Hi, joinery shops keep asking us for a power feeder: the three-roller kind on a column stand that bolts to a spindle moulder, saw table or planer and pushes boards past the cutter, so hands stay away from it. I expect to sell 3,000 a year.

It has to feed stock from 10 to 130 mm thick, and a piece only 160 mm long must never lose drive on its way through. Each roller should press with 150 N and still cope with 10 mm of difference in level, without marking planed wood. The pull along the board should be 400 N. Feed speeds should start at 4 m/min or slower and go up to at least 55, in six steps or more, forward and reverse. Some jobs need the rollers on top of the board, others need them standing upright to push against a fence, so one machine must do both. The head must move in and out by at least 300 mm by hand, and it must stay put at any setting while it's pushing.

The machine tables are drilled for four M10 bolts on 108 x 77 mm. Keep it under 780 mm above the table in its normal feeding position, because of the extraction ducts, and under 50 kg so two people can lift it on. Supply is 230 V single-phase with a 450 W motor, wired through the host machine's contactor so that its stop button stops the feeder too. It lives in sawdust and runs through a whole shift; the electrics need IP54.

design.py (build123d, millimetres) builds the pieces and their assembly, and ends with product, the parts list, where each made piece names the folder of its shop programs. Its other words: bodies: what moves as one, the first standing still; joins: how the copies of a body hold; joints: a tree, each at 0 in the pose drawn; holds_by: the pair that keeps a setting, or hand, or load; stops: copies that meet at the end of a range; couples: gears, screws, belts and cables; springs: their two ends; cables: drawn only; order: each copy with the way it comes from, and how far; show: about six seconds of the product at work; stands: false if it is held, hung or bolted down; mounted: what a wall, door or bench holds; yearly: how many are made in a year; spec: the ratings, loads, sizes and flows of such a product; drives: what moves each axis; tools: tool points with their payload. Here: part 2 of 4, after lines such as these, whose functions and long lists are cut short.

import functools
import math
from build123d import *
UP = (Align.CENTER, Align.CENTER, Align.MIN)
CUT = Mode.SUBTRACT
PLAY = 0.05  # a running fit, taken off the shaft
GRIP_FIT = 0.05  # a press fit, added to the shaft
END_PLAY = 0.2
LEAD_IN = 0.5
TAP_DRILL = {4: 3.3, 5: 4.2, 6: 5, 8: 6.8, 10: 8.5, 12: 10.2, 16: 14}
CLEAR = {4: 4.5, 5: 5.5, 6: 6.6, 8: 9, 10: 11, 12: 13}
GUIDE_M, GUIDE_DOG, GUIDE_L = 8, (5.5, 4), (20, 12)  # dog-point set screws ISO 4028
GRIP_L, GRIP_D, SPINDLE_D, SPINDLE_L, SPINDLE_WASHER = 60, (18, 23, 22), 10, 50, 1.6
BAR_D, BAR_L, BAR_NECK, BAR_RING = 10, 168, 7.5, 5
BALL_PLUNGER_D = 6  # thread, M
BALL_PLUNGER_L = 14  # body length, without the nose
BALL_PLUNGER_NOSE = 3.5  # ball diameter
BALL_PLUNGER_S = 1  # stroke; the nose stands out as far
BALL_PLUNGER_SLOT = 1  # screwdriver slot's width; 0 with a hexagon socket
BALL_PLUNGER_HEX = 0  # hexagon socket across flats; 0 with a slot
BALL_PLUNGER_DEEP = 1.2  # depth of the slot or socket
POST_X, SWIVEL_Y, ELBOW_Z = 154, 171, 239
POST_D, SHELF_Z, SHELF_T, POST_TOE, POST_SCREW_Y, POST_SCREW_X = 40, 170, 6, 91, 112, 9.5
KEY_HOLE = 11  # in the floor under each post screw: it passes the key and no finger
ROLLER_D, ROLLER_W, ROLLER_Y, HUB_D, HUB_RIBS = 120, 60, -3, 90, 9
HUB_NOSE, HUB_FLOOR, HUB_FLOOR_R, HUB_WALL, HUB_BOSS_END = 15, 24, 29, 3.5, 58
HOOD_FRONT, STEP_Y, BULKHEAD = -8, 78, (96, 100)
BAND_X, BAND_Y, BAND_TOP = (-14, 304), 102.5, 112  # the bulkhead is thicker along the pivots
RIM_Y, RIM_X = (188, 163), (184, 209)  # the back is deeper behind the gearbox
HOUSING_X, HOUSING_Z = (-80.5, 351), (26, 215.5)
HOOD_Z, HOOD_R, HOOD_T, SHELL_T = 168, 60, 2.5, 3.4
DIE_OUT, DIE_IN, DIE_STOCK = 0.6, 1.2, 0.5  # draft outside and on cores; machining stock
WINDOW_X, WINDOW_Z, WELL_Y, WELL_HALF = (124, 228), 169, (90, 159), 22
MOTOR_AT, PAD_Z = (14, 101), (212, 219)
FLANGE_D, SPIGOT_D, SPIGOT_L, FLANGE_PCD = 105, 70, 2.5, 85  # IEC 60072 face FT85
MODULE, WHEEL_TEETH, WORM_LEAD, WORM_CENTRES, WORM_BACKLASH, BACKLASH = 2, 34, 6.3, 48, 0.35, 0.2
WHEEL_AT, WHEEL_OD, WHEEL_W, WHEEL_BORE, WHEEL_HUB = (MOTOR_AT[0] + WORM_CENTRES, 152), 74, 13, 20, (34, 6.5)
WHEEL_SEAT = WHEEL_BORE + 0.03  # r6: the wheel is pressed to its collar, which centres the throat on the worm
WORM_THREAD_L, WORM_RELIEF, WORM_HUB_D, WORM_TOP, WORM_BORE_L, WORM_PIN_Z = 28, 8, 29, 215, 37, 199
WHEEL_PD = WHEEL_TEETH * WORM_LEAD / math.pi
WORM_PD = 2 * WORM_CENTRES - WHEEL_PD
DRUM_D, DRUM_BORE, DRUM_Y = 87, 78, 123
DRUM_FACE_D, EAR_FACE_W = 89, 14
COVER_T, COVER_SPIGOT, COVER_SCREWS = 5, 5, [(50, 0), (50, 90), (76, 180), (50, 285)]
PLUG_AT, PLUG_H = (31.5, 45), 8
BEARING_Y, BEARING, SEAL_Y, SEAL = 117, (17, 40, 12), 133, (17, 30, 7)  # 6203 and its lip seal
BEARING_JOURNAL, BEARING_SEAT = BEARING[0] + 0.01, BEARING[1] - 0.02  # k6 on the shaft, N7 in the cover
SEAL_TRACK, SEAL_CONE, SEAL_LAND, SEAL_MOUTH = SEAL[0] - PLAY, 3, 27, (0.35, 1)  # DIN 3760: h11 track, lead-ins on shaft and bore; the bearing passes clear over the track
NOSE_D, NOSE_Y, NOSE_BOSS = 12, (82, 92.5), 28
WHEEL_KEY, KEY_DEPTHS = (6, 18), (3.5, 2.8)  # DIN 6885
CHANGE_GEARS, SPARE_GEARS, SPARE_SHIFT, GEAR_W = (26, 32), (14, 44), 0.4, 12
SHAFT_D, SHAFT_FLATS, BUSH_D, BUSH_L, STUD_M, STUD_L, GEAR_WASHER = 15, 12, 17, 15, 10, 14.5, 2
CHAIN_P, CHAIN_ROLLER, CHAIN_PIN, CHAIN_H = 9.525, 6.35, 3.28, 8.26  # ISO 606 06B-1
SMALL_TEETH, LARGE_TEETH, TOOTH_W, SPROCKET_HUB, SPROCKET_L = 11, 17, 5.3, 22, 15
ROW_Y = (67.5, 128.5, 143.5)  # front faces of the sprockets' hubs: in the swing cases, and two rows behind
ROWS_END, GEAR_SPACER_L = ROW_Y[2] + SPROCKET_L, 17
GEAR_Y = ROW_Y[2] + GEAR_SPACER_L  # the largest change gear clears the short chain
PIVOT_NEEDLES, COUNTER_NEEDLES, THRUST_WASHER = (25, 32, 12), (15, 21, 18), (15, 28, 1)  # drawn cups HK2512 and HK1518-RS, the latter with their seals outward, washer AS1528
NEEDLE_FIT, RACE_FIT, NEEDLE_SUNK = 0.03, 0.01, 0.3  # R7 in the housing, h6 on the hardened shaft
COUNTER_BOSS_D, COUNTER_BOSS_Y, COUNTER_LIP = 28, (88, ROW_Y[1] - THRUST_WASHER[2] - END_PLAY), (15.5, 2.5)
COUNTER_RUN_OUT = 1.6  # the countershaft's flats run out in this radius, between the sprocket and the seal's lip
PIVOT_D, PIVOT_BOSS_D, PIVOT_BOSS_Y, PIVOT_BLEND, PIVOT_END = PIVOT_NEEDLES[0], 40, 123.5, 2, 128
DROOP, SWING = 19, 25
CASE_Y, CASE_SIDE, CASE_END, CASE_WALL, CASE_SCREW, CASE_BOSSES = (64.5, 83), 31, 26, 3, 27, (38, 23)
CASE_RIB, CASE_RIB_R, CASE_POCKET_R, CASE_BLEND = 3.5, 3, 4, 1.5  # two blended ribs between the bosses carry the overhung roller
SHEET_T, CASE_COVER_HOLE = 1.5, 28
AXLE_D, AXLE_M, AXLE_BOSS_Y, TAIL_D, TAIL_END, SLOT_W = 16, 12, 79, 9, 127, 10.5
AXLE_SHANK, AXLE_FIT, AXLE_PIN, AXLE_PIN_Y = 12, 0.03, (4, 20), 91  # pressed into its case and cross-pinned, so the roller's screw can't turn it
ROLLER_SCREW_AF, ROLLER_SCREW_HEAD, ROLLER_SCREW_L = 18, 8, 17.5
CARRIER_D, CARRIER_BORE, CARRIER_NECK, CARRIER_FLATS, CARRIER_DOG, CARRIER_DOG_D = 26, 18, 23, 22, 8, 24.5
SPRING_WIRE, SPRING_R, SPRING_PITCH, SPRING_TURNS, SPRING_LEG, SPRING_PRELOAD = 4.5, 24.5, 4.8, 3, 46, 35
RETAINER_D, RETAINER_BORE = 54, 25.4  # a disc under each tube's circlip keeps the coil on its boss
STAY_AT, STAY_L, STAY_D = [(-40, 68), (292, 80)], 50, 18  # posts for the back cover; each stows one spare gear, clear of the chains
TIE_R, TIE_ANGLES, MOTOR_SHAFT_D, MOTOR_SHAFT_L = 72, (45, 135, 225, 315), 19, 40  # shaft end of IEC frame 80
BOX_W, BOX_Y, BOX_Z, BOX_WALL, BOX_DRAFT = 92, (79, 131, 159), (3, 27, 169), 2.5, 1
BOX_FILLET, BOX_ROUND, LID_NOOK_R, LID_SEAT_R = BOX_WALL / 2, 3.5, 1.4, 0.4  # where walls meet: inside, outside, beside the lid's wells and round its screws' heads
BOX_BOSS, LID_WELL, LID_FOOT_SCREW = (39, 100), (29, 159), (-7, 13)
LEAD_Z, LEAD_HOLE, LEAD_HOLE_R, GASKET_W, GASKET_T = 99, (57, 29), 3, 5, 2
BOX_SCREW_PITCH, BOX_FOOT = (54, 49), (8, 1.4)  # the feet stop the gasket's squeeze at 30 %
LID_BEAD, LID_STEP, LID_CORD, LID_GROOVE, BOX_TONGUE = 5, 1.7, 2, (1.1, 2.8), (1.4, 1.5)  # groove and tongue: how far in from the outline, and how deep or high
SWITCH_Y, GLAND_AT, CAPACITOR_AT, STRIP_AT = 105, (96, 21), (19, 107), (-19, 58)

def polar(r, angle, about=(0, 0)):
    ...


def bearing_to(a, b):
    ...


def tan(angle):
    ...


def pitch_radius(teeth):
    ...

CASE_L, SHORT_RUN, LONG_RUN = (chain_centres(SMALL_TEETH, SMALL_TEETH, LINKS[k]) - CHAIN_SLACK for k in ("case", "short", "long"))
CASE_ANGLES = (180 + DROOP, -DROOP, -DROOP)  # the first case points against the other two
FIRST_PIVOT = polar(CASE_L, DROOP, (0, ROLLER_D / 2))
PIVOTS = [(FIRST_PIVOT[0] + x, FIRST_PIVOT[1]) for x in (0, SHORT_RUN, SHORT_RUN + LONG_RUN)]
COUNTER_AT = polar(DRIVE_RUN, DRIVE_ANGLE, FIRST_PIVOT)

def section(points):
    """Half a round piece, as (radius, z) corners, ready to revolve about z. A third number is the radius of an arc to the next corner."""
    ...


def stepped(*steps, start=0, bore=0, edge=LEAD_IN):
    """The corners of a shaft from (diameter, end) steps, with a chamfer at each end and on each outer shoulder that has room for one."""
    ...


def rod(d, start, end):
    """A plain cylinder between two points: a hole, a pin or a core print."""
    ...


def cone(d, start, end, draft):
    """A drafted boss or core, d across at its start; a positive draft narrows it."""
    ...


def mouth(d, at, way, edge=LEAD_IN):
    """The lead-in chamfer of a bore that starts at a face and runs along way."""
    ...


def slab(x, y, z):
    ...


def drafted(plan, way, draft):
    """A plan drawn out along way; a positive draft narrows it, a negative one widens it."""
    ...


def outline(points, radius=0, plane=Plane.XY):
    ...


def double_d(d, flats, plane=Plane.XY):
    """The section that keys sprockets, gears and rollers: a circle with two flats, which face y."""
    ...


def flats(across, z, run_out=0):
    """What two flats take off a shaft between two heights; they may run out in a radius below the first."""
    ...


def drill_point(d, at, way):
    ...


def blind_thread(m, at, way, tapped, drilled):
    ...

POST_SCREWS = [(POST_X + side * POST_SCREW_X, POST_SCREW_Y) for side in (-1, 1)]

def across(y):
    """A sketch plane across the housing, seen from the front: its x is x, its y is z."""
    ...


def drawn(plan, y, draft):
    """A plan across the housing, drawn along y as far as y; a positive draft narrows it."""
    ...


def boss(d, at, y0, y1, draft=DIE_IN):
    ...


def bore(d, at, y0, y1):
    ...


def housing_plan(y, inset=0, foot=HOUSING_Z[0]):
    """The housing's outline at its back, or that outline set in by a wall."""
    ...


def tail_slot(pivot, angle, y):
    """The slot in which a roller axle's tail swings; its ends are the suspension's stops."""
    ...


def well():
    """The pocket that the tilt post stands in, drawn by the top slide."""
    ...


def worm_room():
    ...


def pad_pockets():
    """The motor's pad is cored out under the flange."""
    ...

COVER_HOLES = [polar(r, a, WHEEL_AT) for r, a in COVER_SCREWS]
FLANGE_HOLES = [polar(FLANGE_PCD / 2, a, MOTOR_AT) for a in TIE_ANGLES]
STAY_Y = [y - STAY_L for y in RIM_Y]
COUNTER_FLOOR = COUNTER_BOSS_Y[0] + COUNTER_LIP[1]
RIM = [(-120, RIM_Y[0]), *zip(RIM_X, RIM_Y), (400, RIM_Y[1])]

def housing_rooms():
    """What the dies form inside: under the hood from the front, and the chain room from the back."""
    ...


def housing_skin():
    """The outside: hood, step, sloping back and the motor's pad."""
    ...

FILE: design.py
def cored_holes():
    """Pins of the back die, and the one of the front die that hollows the taller of the cover posts' bosses."""
    front = BULKHEAD[0]
    behind = [boss(PIVOT_NEEDLES[1] - 0.8, p, PIVOT_BOSS_Y + 2, front, 1.5) for p in PIVOTS] + [boss(COUNTER_NEEDLES[1] - 0.8, COUNTER_AT, COUNTER_BOSS_Y[1] + 2, COUNTER_FLOOR + DIE_STOCK, 1.5)]
    behind += [Solid.make_loft([tail_slot(p, a, y) for y in (front, BAND_Y + 1)], ruled=True) for p, a in zip(PIVOTS, CASE_ANGLES)] + [boss(12.6, WHEEL_AT, NOSE_Y[1] + 2, NOSE_Y[0] + 0.5, 3)]
    behind += [boss(TAP_DRILL[6] - 0.3, p, y + 1, y - 12, 1.5) for p, y in zip(STAY_AT, STAY_Y)] + [boss(TAP_DRILL[5] - 0.3, p, DRUM_Y + 1, DRUM_Y - 11, 1.5) for p in COVER_HOLES]
    return behind, [boss(10, STAY_AT[0], front - 1, STAY_Y[0] - 12, 2)]


@functools.cache
def housing_casting():
    behind, before = cored_holes()
    with BuildPart() as casting:
        add(housing_skin())
        for room in (*housing_rooms(), well(), worm_room(), pad_pockets(), *behind, *before):
            add(room, mode=CUT)
    return casting.part


SHELF_SEAT = (2 * WELL_HALF - 0.6, 44)
SHELF_SEAT_Y = WELL_Y[0] + 0.3 + SHELF_SEAT[1] / 2
SHELF_UNDER_D, SHELF_UNDER_Y = 20, BULKHEAD[1] + 2
SHELF_UNDER_Z = SHELF_Z - SHELF_T - SHELF_UNDER_D / 2
NEEDLE_SEATS = [(PIVOTS, PIVOT_NEEDLES[1], BULKHEAD[0], PIVOT_BOSS_Y), ([COUNTER_AT], COUNTER_NEEDLES[1], COUNTER_FLOOR, COUNTER_BOSS_Y[1])]


def seal_seat(spigot):
    """Diameter and depth of the step that squeezes an O-ring of 2 mm cord round a spigot."""
    return spigot + 5.2, 1.5


def make_housing():
    front, top = BULKHEAD[0], PAD_Z[1]
    with BuildPart() as housing:
        add(housing_casting())
        for d, deep in ((FLANGE_D + 3, 0), seal_seat(SPIGOT_D), (SPIGOT_D, SPIGOT_L + 0.3)):
            add(rod(d, (*MOTOR_AT, top - deep), (*MOTOR_AT, top + 2)), mode=CUT)
        add([rod(CLEAR[6], (*p, PAD_Z[0] - 2), (*p, top)) for p in FLANGE_HOLES], mode=CUT)
        with BuildSketch(Plane.XY.offset(SHELF_Z)):
            with Locations((POST_X, SHELF_SEAT_Y)):
                RectangleRounded(*SHELF_SEAT, 5)
        extrude(amount=1, mode=CUT)
        with BuildSketch(across(SHELF_UNDER_Y)):
            with Locations((POST_X, SHELF_UNDER_Z)):
                SlotCenterToCenter(2 * WELL_HALF, SHELF_UNDER_D)
        extrude(amount=SHELF_UNDER_Y - WELL_Y[1] - 6, mode=CUT)
        for p in POST_SCREWS:
            add([rod(CLEAR[10], (*p, SHELF_Z - 10), (*p, SHELF_Z)), rod(KEY_HOLE, (*p, 0), (*p, HOUSING_Z[0] + 10))], mode=CUT)
        with BuildSketch(across(DRUM_Y)):
            with Locations(WHEEL_AT):
                Circle(DRUM_FACE_D / 2)
            for reach, angle in COVER_SCREWS:
                with Locations(polar(reach / 2, angle, WHEEL_AT)):
                    SlotCenterToCenter(reach, EAR_FACE_W, rotation=angle)
        extrude(amount=-COVER_T - 1, mode=CUT)
        for d, deep in (seal_seat(DRUM_BORE), (DRUM_BORE, COVER_SPIGOT + 1)):
            add(bore(d, WHEEL_AT, DRUM_Y - deep, DRUM_Y), mode=CUT)
        add([bore(NOSE_BOSS, WHEEL_AT, NOSE_Y[1], NOSE_Y[1] + 1), bore(NOSE_D + 2, WHEEL_AT, *NOSE_Y)], mode=CUT)
        for p in COVER_HOLES:
            add(blind_thread(5, (p[0], DRUM_Y, p[1]), (0, -1, 0), 13, 16), mode=CUT)
        for points, d, floor, face in NEEDLE_SEATS:
            for p in points:
                add([bore(d + 10, p, face, face + 1), bore(d - NEEDLE_FIT, p, floor, face), mouth(d, (p[0], face, p[1]), (0, -1, 0))], mode=CUT)
        add(bore(COUNTER_LIP[0], COUNTER_AT, *COUNTER_BOSS_Y), mode=CUT)
        for p, y in zip(STAY_AT, STAY_Y):
            add([bore(16, p, y, y + 1), bore(6, p, max(y - 20, front), y)], mode=CUT)
    return housing.part


COVER_FRONT, COVER_BACK = BEARING_Y - 5 - DRUM_Y, SEAL_Y + SEAL[2] + SEAL_MOUTH[1] - DRUM_Y
COVER_SEAT, COVER_SHOULDER = BEARING_Y - DRUM_Y, BEARING_Y + BEARING[2] - DRUM_Y
BEARING_CLIP = (42.5, 1.85)  # groove for a circlip DIN 472 40
COVER_EARS, COVER_PLUG = [polar(r, -a) for r, a in COVER_SCREWS], polar(PLUG_AT[0], -PLUG_AT[1])


@functools.cache
def gearbox_cover_casting():
    """z = 0 is the face that seats on the housing, the spigot lies below it."""
    s, r = DIE_STOCK, DRUM_BORE / 2
    with BuildPart() as casting:
        with BuildSketch(Plane.XY.offset(-s)) as plan:
            Circle(DRUM_D / 2 - 0.5)
            for reach, angle in COVER_SCREWS:
                with Locations(polar(reach / 2, -angle)):
                    SlotCenterToCenter(reach, 12, rotation=-angle)
            fillet(plan.vertices().filter_by(lambda v: abs(math.hypot(v.X, v.Y) - DRUM_D / 2 + 0.5) < 0.01 and abs(v.Y) > 0.1), 2)
        extrude(amount=COVER_T + s, taper=2.5)
        revolve(section([(0, -COVER_SPIGOT - s), (r + s - 0.2, -COVER_SPIGOT - s), (r + s, 0), (0, 0)]))
        revolve(section([(0, COVER_FRONT - s), (24.3, COVER_FRONT - s), (25, 0), (24.5, COVER_T), (24.2, COVER_SHOULDER + 3), (19.4, COVER_SHOULDER + 4), (19, COVER_BACK), (0, COVER_BACK)]))
        add(cone(17.5, (*COVER_PLUG, 1), (*COVER_PLUG, PLUG_H), 3))
        revolve(section([(24.8, -COVER_SPIGOT - 1), (r - 3, -COVER_SPIGOT - 1), (r - 3.5, 0.5), (25.3, 0.5)]), mode=CUT)
        revolve(section([(0, COVER_FRONT - 1), (BEARING[1] / 2 - 0.3, COVER_FRONT - 1), (BEARING[1] / 2 - 1, COVER_SHOULDER - s), (SEAL_LAND / 2 - 0.3, COVER_SHOULDER - s), (SEAL_LAND / 2 - 0.7, COVER_BACK), (0, COVER_BACK)]), mode=CUT)
    return casting.part


COVER_OUTSIDE = [(83, 0), ((DRUM_BORE - PLAY) / 2, 0), ((DRUM_BORE - PLAY) / 2, LEAD_IN - COVER_SPIGOT), ((DRUM_BORE - PLAY) / 2 - LEAD_IN, -COVER_SPIGOT), (30, -COVER_SPIGOT)]
COVER_INSIDE = [(BEARING_SEAT / 2 + LEAD_IN, COVER_FRONT), (BEARING_SEAT / 2, COVER_FRONT + LEAD_IN), (BEARING_SEAT / 2, COVER_SHOULDER), (SEAL_LAND / 2, COVER_SHOULDER), (SEAL_LAND / 2, SEAL_Y - DRUM_Y)]
SEAL_SEAT = [(SEAL[1] / 2, SEAL_Y - DRUM_Y), (SEAL[1] / 2, COVER_BACK - SEAL_MOUTH[1]), (SEAL[1] / 2 + SEAL_MOUTH[0], COVER_BACK)]


def make_gearbox_cover():
    with BuildPart() as cover:
        add(gearbox_cover_casting())
        revolve(section([*COVER_OUTSIDE, (30, COVER_FRONT), *COVER_INSIDE, *SEAL_SEAT, (0, COVER_BACK), (0, -20), (COVER_OUTSIDE[0][0], -20)]), mode=CUT)
        add(rod(BEARING_CLIP[0], (0, 0, COVER_SEAT - BEARING_CLIP[1]), (0, 0, COVER_SEAT)), mode=CUT)
        add([rod(CLEAR[5], (*p, 0), (*p, COVER_T)) for p in COVER_EARS] + [rod(10, (*COVER_PLUG, -COVER_SPIGOT), (*COVER_PLUG, PLUG_H))], mode=CUT)
    return cover.part


BACK_BEND_R, BACK_CORNER_R, BACK_INSET, BACK_SHIFT = 2, 2, 1, 1.5
BACK_SCREW, BACK_SCREW_NECK, BACK_SCREW_ROOM = (6, 16), (4.5, 10), 8  # captive: the cover's holes are tapped M6, and only the screws' thin necks stand in them
RIM_TURN = -bearing_to(*zip(RIM_X, RIM_Y))
BACK_INSIDE = [(x + BACK_SHIFT, y) for x, y in RIM]
BACK_OUTSIDE = [(x + SHEET_T * tan(RIM_TURN / 2), y + SHEET_T) for x, y in BACK_INSIDE]


def back_cover_plan(y, grown=0):
    with BuildSketch(across(y)) as plan:
        add(Plane.XZ.to_local_coords(housing_plan(0, BACK_INSET - grown)))
        fillet(plan.vertices().group_by(Axis.Y)[0], BACK_CORNER_R + grown)
    return plan.sketch


def make_back_cover():
    """It lies on the housing's rim, in the head's own frame."""
    with BuildPart() as cover:
        with BuildSketch() as edge:
            with BuildLine():
                Polyline(*BACK_INSIDE[::-1], *BACK_OUTSIDE, close=True)
            make_face()
            for corners, radius in (((BACK_INSIDE[1], BACK_OUTSIDE[2]), BACK_BEND_R), ((BACK_OUTSIDE[1], BACK_INSIDE[2]), BACK_BEND_R + SHEET_T)):
                fillet([edge.vertices().sort_by_distance((*corner, 0))[0] for corner in corners], radius)
        extrude(amount=240, both=True)
        extrude(back_cover_plan(200), amount=50, dir=(0, -1, 0), mode=Mode.INTERSECT)
        add([bore(BACK_SCREW[0], p, 150, 200) for p in STAY_AT], mode=CUT)
    return cover.part


STAY_KEYED, STAY_RELIEF = GEAR_W + END_PLAY, (4.7, -2, 2)
STAY_PROFILE = stepped((6, 0), (STAY_D, STAY_L - STAY_KEYED), (SHAFT_D - PLAY, STAY_L), start=-10)


def make_cover_post():
    with BuildPart() as post:
        add(shaft(STAY_PROFILE, [STAY_RELIEF], [(STAY_L - STAY_KEYED, STAY_L)]))
        add([rod(CLEAR[6], (0, 0, STAY_L), (0, 0, STAY_L - BACK_SCREW_ROOM)), *blind_thread(6, (0, 0, STAY_L), (0, 0, -1), 16, 20)], mode=CUT)
    return post.part


WORM_TIP, WORM_ROOT = WORM_PD / 2 + MODULE, WORM_PD / 2 - 1.25 * MODULE
WORM_GAP = WORM_LEAD / 2 - 2.5 * MODULE * tan(20)  # at the root
WORM_ENDS = (-WORM_THREAD_L / 2, WORM_THREAD_L / 2)
WORM_NECK, WORM_NECK_R, WORM_BEVEL = WORM_ROOT - 0.4, 1, 35  # both ends are bevelled to under the root, so that the thread runs out blunt
WORM_BEVEL_L, WORM_BLEND = (WORM_TIP - WORM_NECK) * tan(WORM_BEVEL), WORM_NECK_R * tan(45 - WORM_BEVEL / 2)
WORM_DRILL, WORM_DRILLED = MOTOR_SHAFT_D - 0.5, WORM_BORE_L + 0.6
WORM_PROFILE = [(0, WORM_ENDS[0]), (WORM_NECK, WORM_ENDS[0]), (WORM_TIP, WORM_ENDS[0] + WORM_BEVEL_L), (WORM_TIP, WORM_ENDS[1] - WORM_BEVEL_L),
                (*polar(WORM_BLEND, -WORM_BEVEL, (WORM_NECK, WORM_ENDS[1])), WORM_NECK_R), (WORM_NECK, WORM_ENDS[1] + WORM_BLEND), (WORM_NECK, WORM_ENDS[1] + WORM_RELIEF),
                (WORM_HUB_D / 2, WORM_ENDS[1] + WORM_RELIEF + 4), (WORM_HUB_D / 2, WORM_TOP - WHEEL_AT[1]), (0, WORM_TOP - WHEEL_AT[1])]


def make_worm():
    """Single start, right hand; z = 0 is level with the wheel's axis, where a gap faces +x."""
    # the hardened flanks are polished, not ground
    top, pin_z, flare = WORM_TOP - WHEEL_AT[1], WORM_PIN_Z - WHEEL_AT[1], (WORM_TIP + 0.5 - WORM_ROOT) * tan(20)
    with BuildPart() as groove:
        gap = outline([(WORM_ROOT, -WORM_GAP / 2), (WORM_TIP + 0.5, -WORM_GAP / 2 - flare), (WORM_TIP + 0.5, WORM_GAP / 2 + flare), (WORM_ROOT, WORM_GAP / 2)], plane=Plane.XZ)
        sweep(gap, Helix(WORM_LEAD, WORM_LEAD, WORM_PD / 2), is_frenet=True)
    with BuildPart() as worm:
        revolve(section(WORM_PROFILE))
        for k in range(-3, 3):
            add(Pos(Z=k * WORM_LEAD) * groove.part, mode=CUT, clean=False)
        add([rod(MOTOR_SHAFT_D, (0, 0, top), (0, 0, top - WORM_BORE_L)), mouth(MOTOR_SHAFT_D, (0, 0, top), (0, 0, -1))], mode=CUT)
        add([rod(WORM_DRILL, (0, 0, top), (0, 0, top - WORM_DRILLED)), drill_point(WORM_DRILL, (0, 0, top - WORM_DRILLED), (0, 0, -1))], mode=CUT)
        add(rod(5, (0, -WORM_HUB_D, pin_z), (0, WORM_HUB_D, pin_z)), mode=CUT)
    return worm.part


def gear_plan(teeth, module=MODULE, shift=0, plane=Plane.XY):
    """Involute teeth of 20 degrees, with a tooth on +x."""
    pitch = module * teeth / 2
    base, tip, root = pitch * math.cos(math.radians(20)), pitch + MODULE * (1 + shift), pitch - MODULE * (1.25 - shift)

    def half(r):
        pressure = math.acos(min(base / r, 1))
        return math.degrees((math.pi * module / 2 + 2 * shift * module * tan(20) - BACKLASH) / 2 / pitch + tan(20) - math.radians(20) - math.tan(pressure) + pressure)

    low = max(base, root + 0.7)
    flank, toe = [low, (low + 1.2 * tip) / 2.2, tip], math.degrees(0.45 / root)
    with BuildSketch(plane) as plan:
        with BuildLine():
            for a in (360 * k / teeth for k in range(teeth)):
                Line(polar(root, a - half(low) - toe), polar(low, a - half(low)))
                ThreePointArc(*[polar(r, a - half(r)) for r in flank])
                ThreePointArc(polar(tip, a - half(tip)), polar(tip, a), polar(tip, a + half(tip)))
                ThreePointArc(*[polar(r, a + half(r)) for r in flank[::-1]])
                Line(polar(low, a + half(low)), polar(root, a + half(low) + toe))
                Line(polar(root, a + half(low) + toe), polar(root, a + 360 / teeth - half(low) - toe))
        make_face()
    return plan.sketch


WHEEL_KEY_TOP, WHEEL_END = WHEEL_BORE / 2 + KEY_DEPTHS[1], WHEEL_W / 2 + WHEEL_HUB[1]
HOB_R, THROAT_R = WORM_TIP + MODULE / 4, WORM_PD / 2 - MODULE  # about the worm's axis: the wheel's roots and its tips
THROAT_HALF = math.sqrt(THROAT_R**2 - (WORM_CENTRES - WHEEL_OD / 2) ** 2)
WHEEL_RIM = [(WHEEL_OD / 2, -WHEEL_W / 2), (WHEEL_OD / 2, -THROAT_HALF, THROAT_R), (WHEEL_OD / 2, THROAT_HALF), (WHEEL_OD / 2, WHEEL_W / 2)]


def hobbed(u, z, side):
    """The point of the wheel's flank that the worm's thread touches at u from its axis, in the slice z; the gap lies on +x."""
    r, rise = math.hypot(u, z), WORM_LEAD / math.tau
    thread = side * (WORM_LEAD / 4 + WORM_BACKLASH / 2 + (WORM_PD / 2 - r) * tan(20)) + rise * math.atan2(z, u)
    contact = (u - WORM_PD / 2) / (side * tan(20) * u / r + rise * z / r**2)
    return Vector(WORM_CENTRES - u, contact, z).rotate(Axis.Z, math.degrees((thread - contact) / (WHEEL_PD / 2)))


def wheel_gap(z):
    """A slice of one gap: two flanks from beyond the rim down to the worm's tip, and the root's clearance."""
    tip, hob = (math.sqrt(r**2 - z**2) for r in (WORM_TIP, HOB_R))
    clear = WORM_CENTRES - WHEEL_OD / 2 - 0.1
    flanks = [[hobbed(clear + (tip - clear) * k / 4, z, side) for k in range(5)] for side in (-1, 1)]
    roots = [(*polar(WORM_CENTRES - hob, bearing_to((0, 0), tuple(flank[-1])) - side * 0.45), z) for flank, side in zip(flanks, (-1, 1))]
    with BuildLine() as rim:
        for flank in flanks:
            Spline(*flank)
        Polyline(flanks[0][-1], *roots, flanks[1][-1])
        Line(flanks[0][0], flanks[1][0])
    return Face(rim.wire())


def make_worm_wheel():
    """Throated: its teeth wrap round the worm and bear on it along a line. A tooth stands on +x."""
    with BuildPart() as gap:
        loft([wheel_gap((WHEEL_W + 1) * k / 6) for k in range(-3, 4)])
    with BuildPart() as wheel:
        revolve(section([(WHEEL_BORE / 2, -WHEEL_W / 2), *WHEEL_RIM, (WHEEL_HUB[0] / 2, WHEEL_W / 2), (WHEEL_HUB[0] / 2, WHEEL_END), (WHEEL_BORE / 2, WHEEL_END)]))
        with PolarLocations(0, WHEEL_TEETH, 180 / WHEEL_TEETH):
            add(gap.part, mode=CUT)
        add([mouth(WHEEL_BORE, (0, 0, WHEEL_END), (0, 0, -1)), slab((0, WHEEL_KEY_TOP), (-WHEEL_KEY[0] / 2, WHEEL_KEY[0] / 2), (-WHEEL_W, WHEEL_W))], mode=CUT)
    return wheel.part


def change_gear(teeth, shift=0):
    with BuildPart() as gear:
        extrude(gear_plan(teeth, shift=shift), amount=GEAR_W)
        extrude(double_d(SHAFT_D, SHAFT_FLATS), amount=GEAR_W, mode=CUT)
    return gear.part


def make_driving_gear():
    return change_gear(CHANGE_GEARS[0])


def make_driven_gear():
    return change_gear(CHANGE_GEARS[1])


def make_spare_pinion():
    return change_gear(SPARE_GEARS[0], SPARE_SHIFT)


def make_spare_gear():
    return change_gear(SPARE_GEARS[1], -SPARE_SHIFT)


# The shafts' z is the head's y. Grooves are (diameter, start, width), for circlips DIN 471.
GEAR_END = GEAR_Y + GEAR_W + END_PLAY  # the gears' washers seat on these shoulders
WHEEL_FACES = (MOTOR_AT[1] - WHEEL_W / 2, MOTOR_AT[1] + WHEEL_END)
KEY_SEAT = (WHEEL_BORE / 2 - KEY_DEPTHS[0], 0, sum(WHEEL_FACES) / 2)
STUD_RELIEF = (7.7, GEAR_END, 3)  # DIN 76
WHEEL_SHAFT_GROOVES = [(16.2, BEARING_Y + BEARING[2], 1.1), STUD_RELIEF]
WHEEL_SHAFT_PROFILE = [*stepped((NOSE_D - PLAY, WHEEL_FACES[0]), (WHEEL_SEAT, WHEEL_FACES[1]), (24, BEARING_Y), (BEARING_JOURNAL, BEARING_Y + BEARING[2]), (SEAL_TRACK, GEAR_Y - SEAL_CONE), start=NOSE_Y[0] + 0.5)[:-3],
                       (SEAL_TRACK / 2, GEAR_Y - SEAL_CONE), ((SHAFT_D - PLAY) / 2, GEAR_Y), *stepped((SHAFT_D - PLAY, GEAR_END), (STUD_M, GEAR_END + STUD_L))[3:]]
COUNTER_COLLAR, COUNTER_RACE = (19, COUNTER_BOSS_Y[0] - END_PLAY), SHAFT_D - RACE_FIT
COUNTER_PROFILE = stepped(COUNTER_COLLAR, (COUNTER_RACE, ROW_Y[1]), (SHAFT_D - PLAY, GEAR_END), (STUD_M, GEAR_END + STUD_L), start=COUNTER_BOSS_Y[0] - 3)
PIVOT_SHAFT_PROFILE = stepped((SHAFT_D - PLAY, ROWS_END + 2.6), start=ROW_Y[0] - 2.6)
PIVOT_SHAFT_GROOVES = [(14.3, ROW_Y[0] - 1.15, 1.1), (14.3, ROWS_END + 0.05, 1.1)]
PIVOT_RACE = PIVOT_D - RACE_FIT
PIVOT_TUBE_PROFILE = [(BUSH_D / 2, CASE_Y[1]), (PIVOT_D / 2 + GRIP_FIT / 2, CASE_Y[1]), (PIVOT_D / 2 + GRIP_FIT / 2, BULKHEAD[0] - 1), (PIVOT_RACE / 2, BULKHEAD[0] - 0.5),
                      (PIVOT_RACE / 2, PIVOT_END - LEAD_IN), (PIVOT_D / 2 - LEAD_IN, PIVOT_END), (BUSH_D / 2, PIVOT_END)]
PIVOT_TUBE_GROOVES = [(23.9, PIVOT_BOSS_Y + SHEET_T + 0.05, 1.3)]
WHEEL_SHAFT_FLATS, COUNTER_FLATS = [(GEAR_Y, GEAR_END)], [(ROW_Y[1], GEAR_END)]
PIVOT_SHAFT_FLATS = [(ROW_Y[0] - 2.6, ROW_Y[0] + SPROCKET_L), (ROW_Y[1], ROWS_END + 2.6)]


def shaft(profile, grooves=(), flatted=(), run_out=0):
    with BuildPart() as spindle:
        revolve(section(profile))
        for d, z, width in grooves:
            revolve(section([(d / 2, z), (d / 2 + 2, z), (d / 2 + 2, z + width), (d / 2, z + width)]), mode=CUT)
        for span in flatted:
            add(flats(SHAFT_FLATS - PLAY, span, run_out), mode=CUT)
    return spindle.part


def make_wheel_shaft():
    with BuildPart() as keyed:
        add(shaft(WHEEL_SHAFT_PROFILE, WHEEL_SHAFT_GROOVES, WHEEL_SHAFT_FLATS))
        with BuildSketch(Plane(KEY_SEAT, x_dir=(0, 0, 1), z_dir=(1, 0, 0))):
            SlotOverall(*WHEEL_KEY[::-1])
        extrude(amount=KEY_DEPTHS[0] + 1, mode=CUT)
    return keyed.part


def make_countershaft():
    return shaft(COUNTER_PROFILE, [STUD_RELIEF], COUNTER_FLATS, COUNTER_RUN_OUT)


def make_pivot_shaft():
    return shaft(PIVOT_SHAFT_PROFILE, PIVOT_SHAFT_GROOVES, PIVOT_SHAFT_FLATS)


def make_pivot_tube():
    return shaft(PIVOT_TUBE_PROFILE, PIVOT_TUBE_GROOVES)


def spacer_profile(length):
    return stepped((SPROCKET_HUB - 2, length), bore=SHAFT_D + 0.2)


def make_spacer():
    return shaft(spacer_profile(SPROCKET_L))


def make_gear_spacer():
    return shaft(spacer_profile(GEAR_SPACER_L))


def make_spring_retainer():
    with BuildPart() as disc:
        Cylinder(RETAINER_D / 2, SHEET_T, align=UP)
        Hole(RETAINER_BORE / 2)
    return disc.part


def tooth_gap(teeth):
    """Half the gap that lies on +x, after ISO 606: the seat's floor, its end, a point of the flank and the tip; and the radii of seat and flank."""
    seat, flank, pitch, t = 0.51 * CHAIN_ROLLER, 0.12 * CHAIN_ROLLER * (teeth + 2), pitch_radius(teeth), 70 - 45 / teeth
    end, centre, tip_r = polar(seat, 180 - t, (pitch, 0)), polar(seat + flank, 180 - t, (pitch, 0)), pitch + 0.3 * CHAIN_ROLLER
    far = math.hypot(*centre)
    tip = polar(tip_r, bearing_to((0, 0), centre) - math.degrees(math.acos((far**2 + tip_r**2 - flank**2) / (2 * far * tip_r))))
    return (pitch - seat, 0), end, polar(flank, (bearing_to(centre, end) + bearing_to(centre, tip)) / 2, centre), tip, seat, flank


def sprocket_plan(teeth, plane):
    floor, end, on, tip = (Vector(p) for p in tooth_gap(teeth)[:4])
    under = [Vector(p.X, -p.Y) for p in (tip, on, end)]
    with BuildSketch(plane) as plan:
        with BuildLine():
            for a in (360 * k / teeth for k in range(teeth)):
                land = (tip, Vector(polar(tip.length, 180 / teeth)), under[0].rotate(Axis.Z, 360 / teeth))
                for arc in (under, (under[2], floor, end), (end, on, tip), land):
                    ThreePointArc(*[p.rotate(Axis.Z, a) for p in arc])
        make_face()
    return plan.sketch


def sprocket(teeth):
    with BuildPart() as wheel:
        extrude(sprocket_plan(teeth, Plane.XY.offset((SPROCKET_L - TOOTH_W) / 2)), amount=TOOTH_W)
        Cylinder(SPROCKET_HUB / 2, SPROCKET_L, align=UP)
        extrude(double_d(SHAFT_D, SHAFT_FLATS), amount=SPROCKET_L, mode=CUT)
    return wheel.part


def make_sprocket():
    return sprocket(SMALL_TEETH)


def make_large_sprocket():
    return sprocket(LARGE_TEETH)


CASE_SCREWS = [(x, side * CASE_SCREW) for x in (0, CASE_L) for side in (-1, 1)]
CASE_BACK = BULKHEAD[0] - END_PLAY


def case_plan(z, inset=0):
    with BuildSketch(Plane.XY.offset(z)) as plan:
        with Locations((CASE_L / 2, 0)):
            RectangleRounded(CASE_L + 2 * (CASE_END - inset), 2 * (CASE_SIDE - inset), CASE_END - inset - 2)
    return plan.sketch


def case_bosses():
    with BuildSketch() as plan:
        for x, d in zip((0, CASE_L), CASE_BOSSES):
            with Locations((x, 0)):
                Circle(d / 2)
    return plan.sketch


@functools.cache
def swing_case_casting():
    """The pivot lies at the origin and the roller on +x; z is the head's y."""
    rim, floor = CASE_Y
    back, height = floor + CASE_WALL, CASE_BACK + DIE_STOCK - floor - CASE_WALL
    with BuildPart() as casting:
        extrude(case_plan(rim, -0.4), amount=back - rim, taper=1.2)
        fillet(casting.edges().group_by(Axis.Z)[-1], 2)
        with BuildSketch(Plane.XY.offset(back)) as plan:
            add(case_bosses())
            Rectangle(CASE_L, CASE_BOSSES[1], align=(Align.MIN, Align.CENTER))
            fillet(plan.vertices().filter_by_position(Axis.X, 0, CASE_L / 2), CASE_RIB_R)
        extrude(amount=height, taper=2)
        with BuildSketch(Plane.XY.offset(back + height)) as pocket:
            Rectangle(CASE_L, CASE_BOSSES[1] - 2 * CASE_RIB, align=(Align.MIN, Align.CENTER))
            add(case_bosses(), mode=CUT)
            fillet(pocket.vertices(), CASE_POCKET_R)
        extrude(amount=-height, taper=3, mode=CUT)
        roots = casting.faces().filter_by(Axis.Z).filter_by_position(Axis.Z, back - 0.1, back + 0.1).sort_by(SortBy.AREA)
        fillet(roots[0].edges() + roots[-1].inner_wires()[0].edges(), CASE_BLEND)
        with BuildPart(mode=CUT):
            extrude(case_plan(rim, CASE_WALL - 0.8), amount=floor - DIE_STOCK - rim, taper=2.3)
            add([cone(7.6, (*p, rim), (*p, floor), -2.3) for p in CASE_SCREWS], mode=CUT)
            add(cone(22, (CASE_L, 0, AXLE_BOSS_Y - DIE_STOCK), (CASE_L, 0, floor), -3), mode=CUT)
        add([cone(d, (x, 0, face - 1), (x, 0, CASE_BACK + 1), 2.8) for x, d, face in ((0, PIVOT_D - 0.6, floor), (CASE_L, AXLE_SHANK - 0.8, AXLE_BOSS_Y))], mode=CUT)
    return casting.part


def axle_pin_hole(x):
    return rod(AXLE_PIN[0], (x, -CASE_BOSSES[1], AXLE_PIN_Y), (x, CASE_BOSSES[1], AXLE_PIN_Y))


def make_swing_case():
    rim, floor = CASE_Y
    with BuildPart() as case:
        add(swing_case_casting())
        add(slab((-30, 70), (-30, 30), (CASE_BACK, CASE_BACK + 2)), mode=CUT)
        for x, d, face in ((0, PIVOT_D, floor), (CASE_L, AXLE_SHANK, AXLE_BOSS_Y)):
            add([rod(28, (x, 0, face - 1), (x, 0, face)), rod(d, (x, 0, face), (x, 0, CASE_BACK)), mouth(d, (x, 0, face), (0, 0, 1))], mode=CUT)
        add(axle_pin_hole(CASE_L), mode=CUT)
        for p in CASE_SCREWS:
            add(blind_thread(4, (*p, rim), (0, 0, 1), 9, 12), mode=CUT)
    return case.part


def make_case_cover():
    with BuildPart() as cover:
        extrude(case_plan(0), amount=SHEET_T)
        with Locations((CASE_L, 0)):
            Hole(CASE_COVER_HOLE / 2)
        with Locations(*CASE_SCREWS):
            Hole(CLEAR[4] / 2)
    return cover.part


AXLE_FACE, AXLE_TAPPED, AXLE_DRILLED, GREASE_Z, GREASE_D = ROLLER_Y + HUB_NOSE - END_PLAY, 18, 22, 49, 3
AXLE_PROFILE = stepped((AXLE_D - PLAY, AXLE_BOSS_Y), (AXLE_SHANK + AXLE_FIT, CASE_BACK - 0.3), (TAIL_D, TAIL_END), start=AXLE_FACE, edge=0.3)

def make_roller_axle():
    """It stays in its swing case when the roller is changed; grease reaches the carrier through a cross hole."""
    face = (0, 0, AXLE_FACE)
    with BuildPart() as axle:
        revolve(section(AXLE_PROFILE))
        add([*blind_thread(AXLE_M, face, (0, 0, 1), AXLE_TAPPED, AXLE_DRILLED), rod(TAP_DRILL[6], face, (0, 0, GREASE_Z + 3)), drill_point(TAP_DRILL[6], (0, 0, GREASE_Z + 3), (0, 0, 1))], mode=CUT)
        add([rod(GREASE_D, (0, 0, GREASE_Z), (0, 10, GREASE_Z)), axle_pin_hole(0)], mode=CUT)
    return axle.part


ROLLER_SCREW_CORNERS, NIPPLE_SEAT = ROLLER_SCREW_AF / math.cos(math.pi / 6), -3.5
ROLLER_SCREW_PROFILE = [(0, -ROLLER_SCREW_HEAD), (ROLLER_SCREW_AF / 2 - 0.3, -ROLLER_SCREW_HEAD), (ROLLER_SCREW_CORNERS / 2, 1 - ROLLER_SCREW_HEAD), (ROLLER_SCREW_CORNERS / 2, 0),
                        (AXLE_M / 2, 0), (AXLE_M / 2, ROLLER_SCREW_L - 1.2), (AXLE_M / 2 - 1.2, ROLLER_SCREW_L), (0, ROLLER_SCREW_L)]


def make_roller_screw():
    """Hollow, with the grease nipple sunk in its head, which bears at z = 0."""
    with BuildPart() as screw:
        revolve(section(ROLLER_SCREW_PROFILE))
        extrude(outline([polar(ROLLER_SCREW_CORNERS / 2, 60 * k) for k in range(6)]), amount=ROLLER_SCREW_L, both=True, mode=Mode.INTERSECT)
        add([rod(12, (0, 0, -ROLLER_SCREW_HEAD), (0, 0, NIPPLE_SEAT)), *blind_thread(6, (0, 0, NIPPLE_SEAT), (0, 0, 1), 8, ROLLER_SCREW_L - NIPPLE_SEAT)], mode=CUT)
    return screw.part


CARRIER_Z = (ROLLER_Y + HUB_FLOOR, AXLE_BOSS_Y - END_PLAY)
CARRIER_TEETH_Z = ROW_Y[0] + (SPROCKET_L - TOOTH_W) / 2
CARRIER_TIP_D = 2 * math.hypot(*tooth_gap(SMALL_TEETH)[3])
CARRIER_PROFILE = stepped((CARRIER_DOG_D, CARRIER_Z[0] + CARRIER_DOG + 0.5), (CARRIER_D - PLAY, ROW_Y[0]), (CARRIER_NECK, CARRIER_TEETH_Z), (CARRIER_TIP_D, CARRIER_TEETH_Z + TOOTH_W), (CARRIER_NECK, CARRIER_Z[1]), start=CARRIER_Z[0], bore=CARRIER_BORE)


def make_roller_carrier():
    with BuildPart() as carrier:
        revolve(section(CARRIER_PROFILE))
        extrude(sprocket_plan(SMALL_TEETH, Plane.XY), amount=CASE_Y[1], mode=Mode.INTERSECT)
        add(flats(CARRIER_FLATS - 0.2, (CARRIER_Z[0], CARRIER_Z[0] + CARRIER_DOG + 0.5)), mode=CUT)
    return carrier.part


HUB_SEAT_Z = HUB_FLOOR + CARRIER_DOG


@functools.cache
def roller_hub_casting():
    """Dished and ribbed at the front, z = 0, and hollow behind."""
    r, rim, web = HUB_D / 2 + DIE_STOCK, HUB_D / 2 - 2.5, HUB_FLOOR + HUB_WALL
    with BuildPart() as casting:
        revolve(section([(0, HUB_NOSE), (12.5, HUB_NOSE), (17, HUB_FLOOR), (HUB_FLOOR_R, HUB_FLOOR), (rim - 0.3, 4), (rim, 0), (r + 0.7, 0), (r, ROLLER_W), (rim, ROLLER_W), (rim - 0.9, 15, -1.3),
                         (rim - 3.3, 14.6), (HUB_FLOOR_R + 1.8, web), (18.4, web), (17.5, web + 1), (16.8, HUB_BOSS_END), (0, HUB_BOSS_END)]))
        with BuildPart(mode=Mode.PRIVATE) as rib:
            extrude(outline([(10, -1.6), (rim + 1, -1.6), (rim + 1, 1.6), (10, 1.6)], plane=Plane.XY.offset(HUB_FLOOR + 1)), amount=HUB_FLOOR, dir=(0, 0, -1), taper=1.8)
            extrude(outline([(11, HUB_NOSE + 1.5), (HUB_FLOOR_R - 4, HUB_FLOOR - 4), (rim, 1.5), (rim + 1, 3), (HUB_FLOOR_R + 0.5, HUB_FLOOR + 1), (11, HUB_FLOOR + 1)], plane=Plane.XZ), amount=3, both=True, mode=Mode.INTERSECT)
        with PolarLocations(0, HUB_RIBS):
            add(rib.part)
        add([cone(AXLE_D + 0.5, (0, 0, HUB_NOSE), (0, 0, HUB_FLOOR), -3.2), cone(CARRIER_D - 0.9, (0, 0, HUB_SEAT_Z), (0, 0, HUB_BOSS_END), -0.8)], mode=CUT)
        add(drafted(double_d(CARRIER_DOG_D + 0.2, CARRIER_FLATS, Plane.XY.offset(HUB_FLOOR)), (0, 0, CARRIER_DOG), -1), mode=CUT)
    return casting.part


def make_roller_hub():
    with BuildPart() as hub:
        add(roller_hub_casting())
        Cylinder(HUB_D / 2, ROLLER_W, align=UP, mode=Mode.INTERSECT)
        add([rod(CARRIER_D, (0, 0, HUB_SEAT_Z), (0, 0, HUB_BOSS_END)), mouth(CARRIER_D, (0, 0, HUB_BOSS_END), (0, 0, -1))], mode=CUT)
    return hub.part


def make_tyre():
    with BuildPart() as tyre:
        Cylinder(ROLLER_D / 2, ROLLER_W, align=UP)
        fillet(tyre.edges().filter_by(GeomType.CIRCLE), 1.5)
        Hole(HUB_D / 2)
    return tyre.part


def spring_legs():
    """Where the legs leave the coil of the second case, seen from the front: the fixed one reaches the housing's floor, the other lies on the axle's tail."""
    moving = -DROOP - 90 + math.degrees(math.asin((SPRING_R + (TAIL_D + SPRING_WIRE) / 2) / CASE_L))
    drop = FIRST_PIVOT[1] - HOUSING_Z[0] - SHELL_T - (RIM_Y[0] - BAND_Y - SPRING_WIRE) * tan(DIE_IN)
    fixed = -90 + math.degrees(math.asin(drop / math.hypot(SPRING_LEG, SPRING_R + SPRING_WIRE / 2)) - math.atan2(SPRING_R + SPRING_WIRE / 2, SPRING_LEG))
    return fixed, moving


SPRING_WRAP = 360 * SPRING_TURNS + spring_legs()[1] - spring_legs()[0]
SPRING_H = SPRING_PITCH * SPRING_WRAP / 360


def spring_path():
    """The wire's middle: the fixed leg, the coil rising along z from (r, 0, 0), the moving leg."""
    tip = (*polar(SPRING_LEG, SPRING_WRAP + 90, polar(SPRING_R, SPRING_WRAP)), SPRING_H)
    return (SPRING_R, -SPRING_LEG, 0), Edge.make_helix(SPRING_PITCH, SPRING_H, SPRING_R), tip


def make_torsion_spring():
    with BuildPart() as spring:
        with BuildSketch(Plane.XZ):
            with Locations((SPRING_R, 0)):
                Circle(SPRING_WIRE / 2)
        sweep(path=spring_path()[1], is_frenet=True)
        for face in spring.faces().filter_by(GeomType.PLANE):
            extrude(face, amount=SPRING_LEG)
    return spring.part


def box_plan(y, inset, z0=BOX_Z[0]):
    with BuildSketch(across(y)) as plan:
        with Locations((0, (z0 + BOX_Z[2]) / 2)):
            RectangleRounded(BOX_W - 2 * inset, BOX_Z[2] - z0 - 2 * inset, 8 - inset)
    return plan.sketch


def rim_band(outer, inner, high):
    """A band that stands on the box's rim, between two insets from its outline."""
    return extrude(box_plan(BOX_Y[1], outer) - box_plan(BOX_Y[1], inner), amount=high, dir=(0, 1, 0), mode=Mode.PRIVATE)


def box_wall(at, y, normal):
    """A place on a drafted wall of the switch box, from where that wall meets the rim; z points out."""
    out = Vector(normal)
    point = Vector(at[0], y, at[1]) - out * (BOX_Y[1] - y) * tan(BOX_DRAFT)
    return Location(Plane(point, x_dir=out.cross(Vector(0, 1, 0)), z_dir=out - Vector(0, tan(BOX_DRAFT), 0)))


SWITCH_SEAT = box_wall((0, BOX_Z[2]), SWITCH_Y, (0, 0, 1))
GLAND_SEAT = box_wall((-BOX_W / 2, GLAND_AT[1]), GLAND_AT[0], (-1, 0, 0))
CAPACITOR_SEAT = box_wall((CAPACITOR_AT[0], BOX_Z[0]), CAPACITOR_AT[1], (0, 0, -1))
SWITCH_HOLES = [(x, y) for x in (-18, 18) for y in (-18, 18)]
BOX_WALL_HOLES = [(SWITCH_SEAT, (0, 0), 10), *[(SWITCH_SEAT, p, CLEAR[4]) for p in SWITCH_HOLES], (GLAND_SEAT, (0, 0), 16.5), (CAPACITOR_SEAT, (0, 0), 8.5)]
SIDE_SCREWS, WELL_SCREWS = ([(side * x, z) for side in (-1, 1)] for x, z in (BOX_BOSS, LID_WELL))
LID_SCREWS, LID_WEBS = [*SIDE_SCREWS, *WELL_SCREWS, LID_FOOT_SCREW], (180, 0, 90, 90, -90)
BOX_SCREWS = [(x * BOX_SCREW_PITCH[0] / 2, LEAD_Z + z * BOX_SCREW_PITCH[1] / 2) for z in (-1, 1) for x in (-1, 1)]
MOTOR_PAD = BOX_Y[0] - BOX_FOOT[1]
STRIP_SCREWS = [(STRIP_AT[0] + x, STRIP_AT[1]) for x in (-4, 4)]
STRIP_Y = BOX_Y[0] + 10


@functools.cache
def switch_box_inside():
    floor, rim, _ = BOX_Y
    with BuildPart() as room:
        add(drawn(box_plan(rim, BOX_WALL), floor + BOX_WALL, BOX_DRAFT))
        fillet(room.edges().group_by(Axis.Y)[0], BOX_FILLET)
        for p, toward in zip(LID_SCREWS, LID_WEBS):
            with BuildSketch(across(rim - 1), mode=Mode.PRIVATE) as tie:
                with Locations(polar(5, toward, p)):
                    Rectangle(10, 1.4, rotation=toward)
            add([boss(7.6, p, rim, floor, -BOX_DRAFT), drawn(tie.sketch, floor, -0.5)], mode=CUT)
            add(boss(2.8, p, rim, rim - 16, 0.5))
        for p in STRIP_SCREWS:
            add(boss(5.2, p, STRIP_Y, floor, -BOX_DRAFT), mode=CUT)
            add(boss(1.7, p, STRIP_Y, floor + BOX_WALL, 0.5))
        with BuildSketch(across(floor + BOX_WALL)) as holes:
            with Locations((0, LEAD_Z)):
                RectangleRounded(*LEAD_HOLE, LEAD_HOLE_R)
        add([drawn(holes.sketch, floor, 3), *[boss(CLEAR[4] + 0.2, p, floor + BOX_WALL, MOTOR_PAD, 2) for p in BOX_SCREWS]])
    return room.part


@functools.cache
def switch_box_moulding():
    """In the motor's frame, open toward +y."""
    floor, rim, _ = BOX_Y
    with BuildPart() as box:
        add(drawn(box_plan(rim, 0), floor, BOX_DRAFT))
        fillet(box.edges().group_by(Axis.Y)[0], BOX_ROUND)
        for x, z in SIDE_SCREWS:
            pad = [(x * k, z + h) for k, h in ((1.14, -12), (1.2, -12), (1.2, 12), (1.14, 12))]
            add(drawn(outline(pad, 0.5, across(rim)), rim - 26, 0.6))
        add([boss(5, p, floor, rim - 18, 1) for p in LID_SCREWS], mode=CUT)
        add([boss(BOX_FOOT[0], p, floor, MOTOR_PAD, 3) for p in BOX_SCREWS])
        add(switch_box_inside(), mode=CUT)
        add(rim_band(BOX_TONGUE[0], BOX_WALL, BOX_TONGUE[1]))
    return box.part


def make_switch_box():
    with BuildPart() as box:
        add(switch_box_moulding())
        add([seat * rod(d, (*p, 1), (*p, -BOX_WALL - 0.5)) for seat, p, d in BOX_WALL_HOLES], mode=CUT)
    return box.part


@functools.cache
def box_lid_inside():
    """The deep room of the lid's crown, and the shallow one under its apron."""
    _, rim, back = BOX_Y
    inset, apron = LID_STEP + BOX_WALL, rim + LID_BEAD - BOX_WALL
    with BuildPart() as room:
        add(drawn(box_plan(rim, inset, BOX_Z[1]), back - BOX_WALL, 2))
        for x, z in SIDE_SCREWS:
            with BuildSketch(across(rim)) as plan:
                with Locations((x * 1.15, z)):
                    SlotCenterToCenter(abs(x) * 0.3, 13)
            add(drawn(plan.sketch, back, -2), mode=CUT)
        add([boss(11.8, p, rim, back, -1) for p in WELL_SCREWS], mode=CUT)
        upright = room.edges().filter_by_position(Axis.Y, apron, back - LID_BEAD)
        nooks = [polar(6, toward, p) for p, toward in zip((*SIDE_SCREWS, *WELL_SCREWS), LID_WEBS)]
        fillet([edge for x, z in nooks for edge in upright.sort_by_distance((x, (rim + back) / 2, z))[:2]], LID_NOOK_R)
        fillet(room.edges().group_by(Axis.Y)[-1], BOX_FILLET)
        with BuildPart() as shallow:
            add(drawn(box_plan(rim, inset), apron, 2))
            fillet(shallow.edges().group_by(Axis.Y)[-1], BOX_FILLET)
            split(bisect_by=Plane.XY.offset(BOX_BOSS[1] / 2), keep=Keep.BOTTOM)
        add(boss(7.6, LID_FOOT_SCREW, rim, rim + LID_BEAD, -2), mode=CUT)
    return room.part


def make_box_lid():
    _, rim, back = BOX_Y
    seat, (inset, deep) = rim + LID_BEAD, LID_GROOVE
    with BuildPart() as lid:
        add(drawn(box_plan(rim, LID_STEP, BOX_Z[1]), back, 2))
        fillet(lid.edges().group_by(Axis.Y)[-1], 3)
        add(drawn(box_plan(rim, 0), seat, 1))
        fillet(lid.faces().filter_by(Plane.XZ).sort_by(Axis.Y)[1].inner_wires().edges(), BOX_FILLET)
        add([box_lid_inside(), rim_band(inset, inset + LID_CORD, deep)], mode=CUT)
        with BuildPart(mode=CUT) as recesses:
            for x, z in SIDE_SCREWS:
                with BuildSketch(across(seat)) as recess:
                    with Locations((x * 1.15, z)):
                        SlotCenterToCenter(abs(x) * 0.3, 8)
                add(drawn(recess.sketch, back + 1, -2))
            add([boss(7.6, p, seat, back + 1, -1) for p in WELL_SCREWS])
            fillet(recesses.edges().group_by(Axis.Y)[0], LID_SEAT_R)
        add([boss(3.9, p, rim, seat, -2) for p in LID_SCREWS], mode=CUT)
    return lid.part


def make_box_gasket():
    with BuildPart() as gasket:
        with BuildSketch():
            RectangleRounded(*[size + 2 * GASKET_W for size in LEAD_HOLE], LEAD_HOLE_R + GASKET_W)
            RectangleRounded(*LEAD_HOLE, LEAD_HOLE_R, mode=CUT)
        extrude(amount=GASKET_T)
    return gasket.part


# Bought parts
# Spring pins and the lip seal are drawn at their fitted size, and ball and needle bearings as plain rings
HEX_AF = {4: 7, 5: 8, 6: 10, 8: 13, 10: 16, 12: 18}
BOLT_HEAD, CAP_HEAD = {12: 7.5}, {5: (8.5, 4), 6: (10, 5), 10: (16, 8)}
SPRING_WASHER_T = 0.9
CIRCLIPS = {15: (14.3, 1, 2.2, 3.6), 17: (16.2, 1, 2.3, 3.8), 25: (23.9, 1.2, 3, 4.4)}  # DIN 471: groove, thickness, back, lug


def hexagon(af, z0, z1):
    edge = 0.062 * af
    with BuildPart() as prism:
        revolve(section([(0, z0), (af / 2, z0), (0.6 * af, z0 + 1.3 * edge), (0.6 * af, z1 - 1.3 * edge), (af / 2, z1), (0, z1)]))
        add(hex_key(af, z0, z1), mode=Mode.INTERSECT)
    return prism.part


def hex_key(af, z0, z1):
    return extrude(outline([polar(af / math.sqrt(3), 60 * k) for k in range(6)], plane=Plane.XY.offset(z0)), amount=z1 - z0, mode=Mode.PRIVATE)


def shank(m, length):
    return [(0, -length), (m / 2 - 0.6, -length), (m / 2, 0.6 - length), (m / 2, 0)]


def turned(profile, *hollows):
    with BuildPart() as piece:
        revolve(section(profile))
        for hollow in hollows:
            add(hollow, mode=CUT)
    return piece.part


def ring(bore_d, d, length):
    return turned([(bore_d / 2, 0), (d / 2, 0), (d / 2, length), (bore_d / 2, length)])


def hex_bolt(m, length):
    return hexagon(HEX_AF[m], 0, BOLT_HEAD[m]) + turned([*shank(m, length), (0, 0)])


def cap_screw(m, length):
    head, key = CAP_HEAD[m]
    return turned([*shank(m, length), (head / 2, 0), (head / 2, 0.9 * m), (head / 2 - 0.09 * m, m), (0, m)], hex_key(key, 0.45 * m, m))


def button_screw(m, length):
    return turned([*shank(m, length), (0.95 * m, 0), (0.95 * m, 0.08 * m, -m), (0.39 * m, 0.55 * m), (0, 0.55 * m)], hex_key(0.625 * m, 0.22 * m, m))


def dog_screw(length):
    r, dog, neck = GUIDE_M / 2, GUIDE_DOG[0] / 2, GUIDE_DOG[1] - length
    return turned([(0, -length), (dog, -length), (dog, neck), (r - 0.6, neck), (r, neck + 0.6), (r, 0), (0, 0)], hex_key(r, -r, 0))


def pan_screw(d, length, tip):
    cross = [slab((-a, a), (-b, b), (0.35 * d, d)) for a, b in ((0.5 * d, 0.1 * d), (0.1 * d, 0.5 * d))]
    return turned([(0, -length), (tip / 2, -length), (d / 2, d - tip - length), (d / 2, 0), (0.95 * d, 0), (0.95 * d, 0.45 * d, -0.5 * d), (0.62 * d, 0.8 * d), (0, 0.8 * d)], *cross)


def nut(m, height):
    return hexagon(HEX_AF[m], 0, height) - rod(m, (0, 0, 0), (0, 0, height))


def lock_nut():
    return nut(STUD_M, 8.4) + turned([(STUD_M / 2, 8.4), (7.5, 8.4), (7.5, 10.3), (6.4, 11.4), (STUD_M / 2, 11.4)])


def spring_washer():
    return ring(4.6, 7.6, SPRING_WASHER_T) - slab((-0.3, 0.3), (0, 5), (0, 1))


def make_ball_plunger_body():
    r = BALL_PLUNGER_NOSE / 2
    lip = 0.12 * r
    mouth = math.sqrt(r * r - max(0, r - BALL_PLUNGER_S - lip) ** 2) + 0.02
    with BuildPart() as body:
        with Locations((0, 0, -BALL_PLUNGER_L / 2)):
            Cylinder(BALL_PLUNGER_D / 2, BALL_PLUNGER_L)
        chamfer(body.edges().filter_by(GeomType.CIRCLE), 0.08 * BALL_PLUNGER_D)
        with Locations((0, 0, -lip / 2)):
            Cylinder(mouth, lip, mode=Mode.SUBTRACT)  # rolled in, keeps the ball
        with Locations((0, 0, -lip - 0.3 * BALL_PLUNGER_L)):
            Cylinder(r + 0.05, 0.6 * BALL_PLUNGER_L, mode=Mode.SUBTRACT)  # room for the spring
        if BALL_PLUNGER_SLOT:
            with Locations((0, 0, BALL_PLUNGER_DEEP / 2 - BALL_PLUNGER_L)):
                Box(2 * BALL_PLUNGER_D, BALL_PLUNGER_SLOT, BALL_PLUNGER_DEEP, mode=Mode.SUBTRACT)
        else:
            with BuildSketch(Plane.XY.offset(-BALL_PLUNGER_L)):
                RegularPolygon(BALL_PLUNGER_HEX / 2, 6, major_radius=False)
            extrude(amount=BALL_PLUNGER_DEEP, mode=Mode.SUBTRACT)
    return body.part


def make_ball_plunger_ball():
    with BuildPart() as ball:
        with Locations((0, 0, BALL_PLUNGER_S - BALL_PLUNGER_NOSE / 2)):
            Sphere(BALL_PLUNGER_NOSE / 2)
    return ball.part


def shoulder_screw():
    top = SPINDLE_L + 7
    return turned([*shank(8, 13)[:3], (4, -2.8), (3.1, -2.8), (3.1, 0), (SPINDLE_D / 2, 0), (SPINDLE_D / 2, SPINDLE_L), (8, SPINDLE_L), (8, top - 0.6), (7.4, top), (0, top)], hex_key(5, top - 4.2, top))


def spring_pin(d, length):
    """Its middle is at the origin."""
    r, half = d / 2, length / 2
    return turned([(0.6 * r, -half), (0.8 * r, -half), (r, 0.8 - half), (r, half - 0.8), (0.8 * r, half), (0.6 * r, half)], slab((-0.12 * r, 0.12 * r), (-d, 0), (-half, half)))


def wrapped_bush(d, length):
    r, tight = d / 2, d / 2 + 1.015
    return turned([(r, 0), (r + 0.8, 0), (tight, 0.6), (tight, length - 0.6), (r + 0.8, length), (r, length)], slab((-0.12, 0.12), (-d, 0), (0, length)))


def needle_bearing(shaft_d, d, length):
    r, lip, cup, roll = shaft_d / 2 + 0.01, shaft_d / 2 + 0.4, d / 2, 0.8
    return turned([(lip, 0), (cup - roll, 0, -roll), (cup, roll), (cup, length - roll, -roll), (cup - roll, length), (lip, length), (lip, length - 1.5), (r, length - 1.5), (r, 1.5), (lip, 1.5)])


def lid_seal():
    """It lies on the floor of the lid's groove."""
    path = box_plan(BOX_Y[1] + LID_GROOVE[1] - LID_CORD / 2, LID_GROOVE[0] + LID_CORD / 2).wire()
    with BuildPart() as cord:
        with BuildSketch(Plane(path @ 0, z_dir=path % 0)):
            Circle(LID_CORD / 2)
        sweep(path=path)
    return cord.part


def o_ring(bore_d, cord):
    return Part() + Solid.make_torus((bore_d + cord) / 2, cord / 2)


def snap_ring():
    with BuildPart() as wire:
        Torus(BAR_D / 2, 0.4, major_angle=337)
    return wire.part


def circlip(d):
    groove, thick, back, lug = CIRCLIPS[d]
    inner, gap = groove / 2, 3.4
    with BuildPart() as clip:
        with BuildSketch():
            with Locations((0, 0.2 * back)):
                Circle(inner + 0.8 * back)
            Rectangle(3 * gap, inner + lug, align=(Align.CENTER, Align.MAX))
            Circle(inner + lug, mode=Mode.INTERSECT)
            Circle(inner, mode=CUT)
            Rectangle(gap, 2 * groove, align=(Align.CENTER, Align.MAX), mode=CUT)
            with Locations(*[(side * gap, -math.sqrt((inner + lug - 1.7) ** 2 - gap**2)) for side in (-1, 1)]):
                Circle(0.85, mode=CUT)
        extrude(amount=thick)
    return clip.part


def bore_circlip():
    outer, back, lug, gap = BEARING_CLIP[0] / 2, 3.9, 5.8, 7
    with BuildPart() as clip:
        with BuildSketch():
            Circle(outer)
            with Locations((0, -0.2 * back)):
                Circle(outer - 0.8 * back, mode=CUT)
            with Locations((0, -outer)):
                Rectangle(gap + 10, 2 * lug + 1)
            Circle(outer, mode=Mode.INTERSECT)
            Rectangle(gap, 2 * outer, align=(Align.CENTER, Align.MAX), mode=CUT)
            with Locations(*[(side * 6, 4 - outer) for side in (-1, 1)]):
                Circle(1.25, mode=CUT)
        extrude(amount=1.75)
    return clip.part


def parallel_key():
    with BuildPart() as key:
        with BuildSketch():
            SlotOverall(*WHEEL_KEY[::-1])
        extrude(amount=WHEEL_KEY[0])
    return key.part


def shaft_seal():
    """Its air side lies on z = 0."""
    r, out, w = SEAL_TRACK / 2, SEAL[1] / 2, SEAL[2]
    return turned([(out - 0.5, 0), (out, 0.7), (out, w - 0.7), (out - 0.5, w), (out - 1.8, w), (out - 1.8, 2), (r + 2.1, 2), (r + 2.1, 4), (r + 2.8, 4.6), (r + 2.1, 6.6), (r + 1.6, 6.6), (r, 5), (r + 1.5, 2), (r + 1.5, 0)])


def oil_plug():
    return turned([*shank(10, 8), (7, 0), (7, 2.5), (6.5, 3), (0, 3)], hex_key(5, -2, 3))


def grease_nipple():
    return hexagon(7, 0, 3) + turned([*shank(6, 5.5), (3, 3), (2.45, 4.4), (2.45, 5.8), (3.25, 6.8), (3.25, 7.9), (1.6, 10.5), (0.8, 10.5), (0.8, 10), (0, 10)])
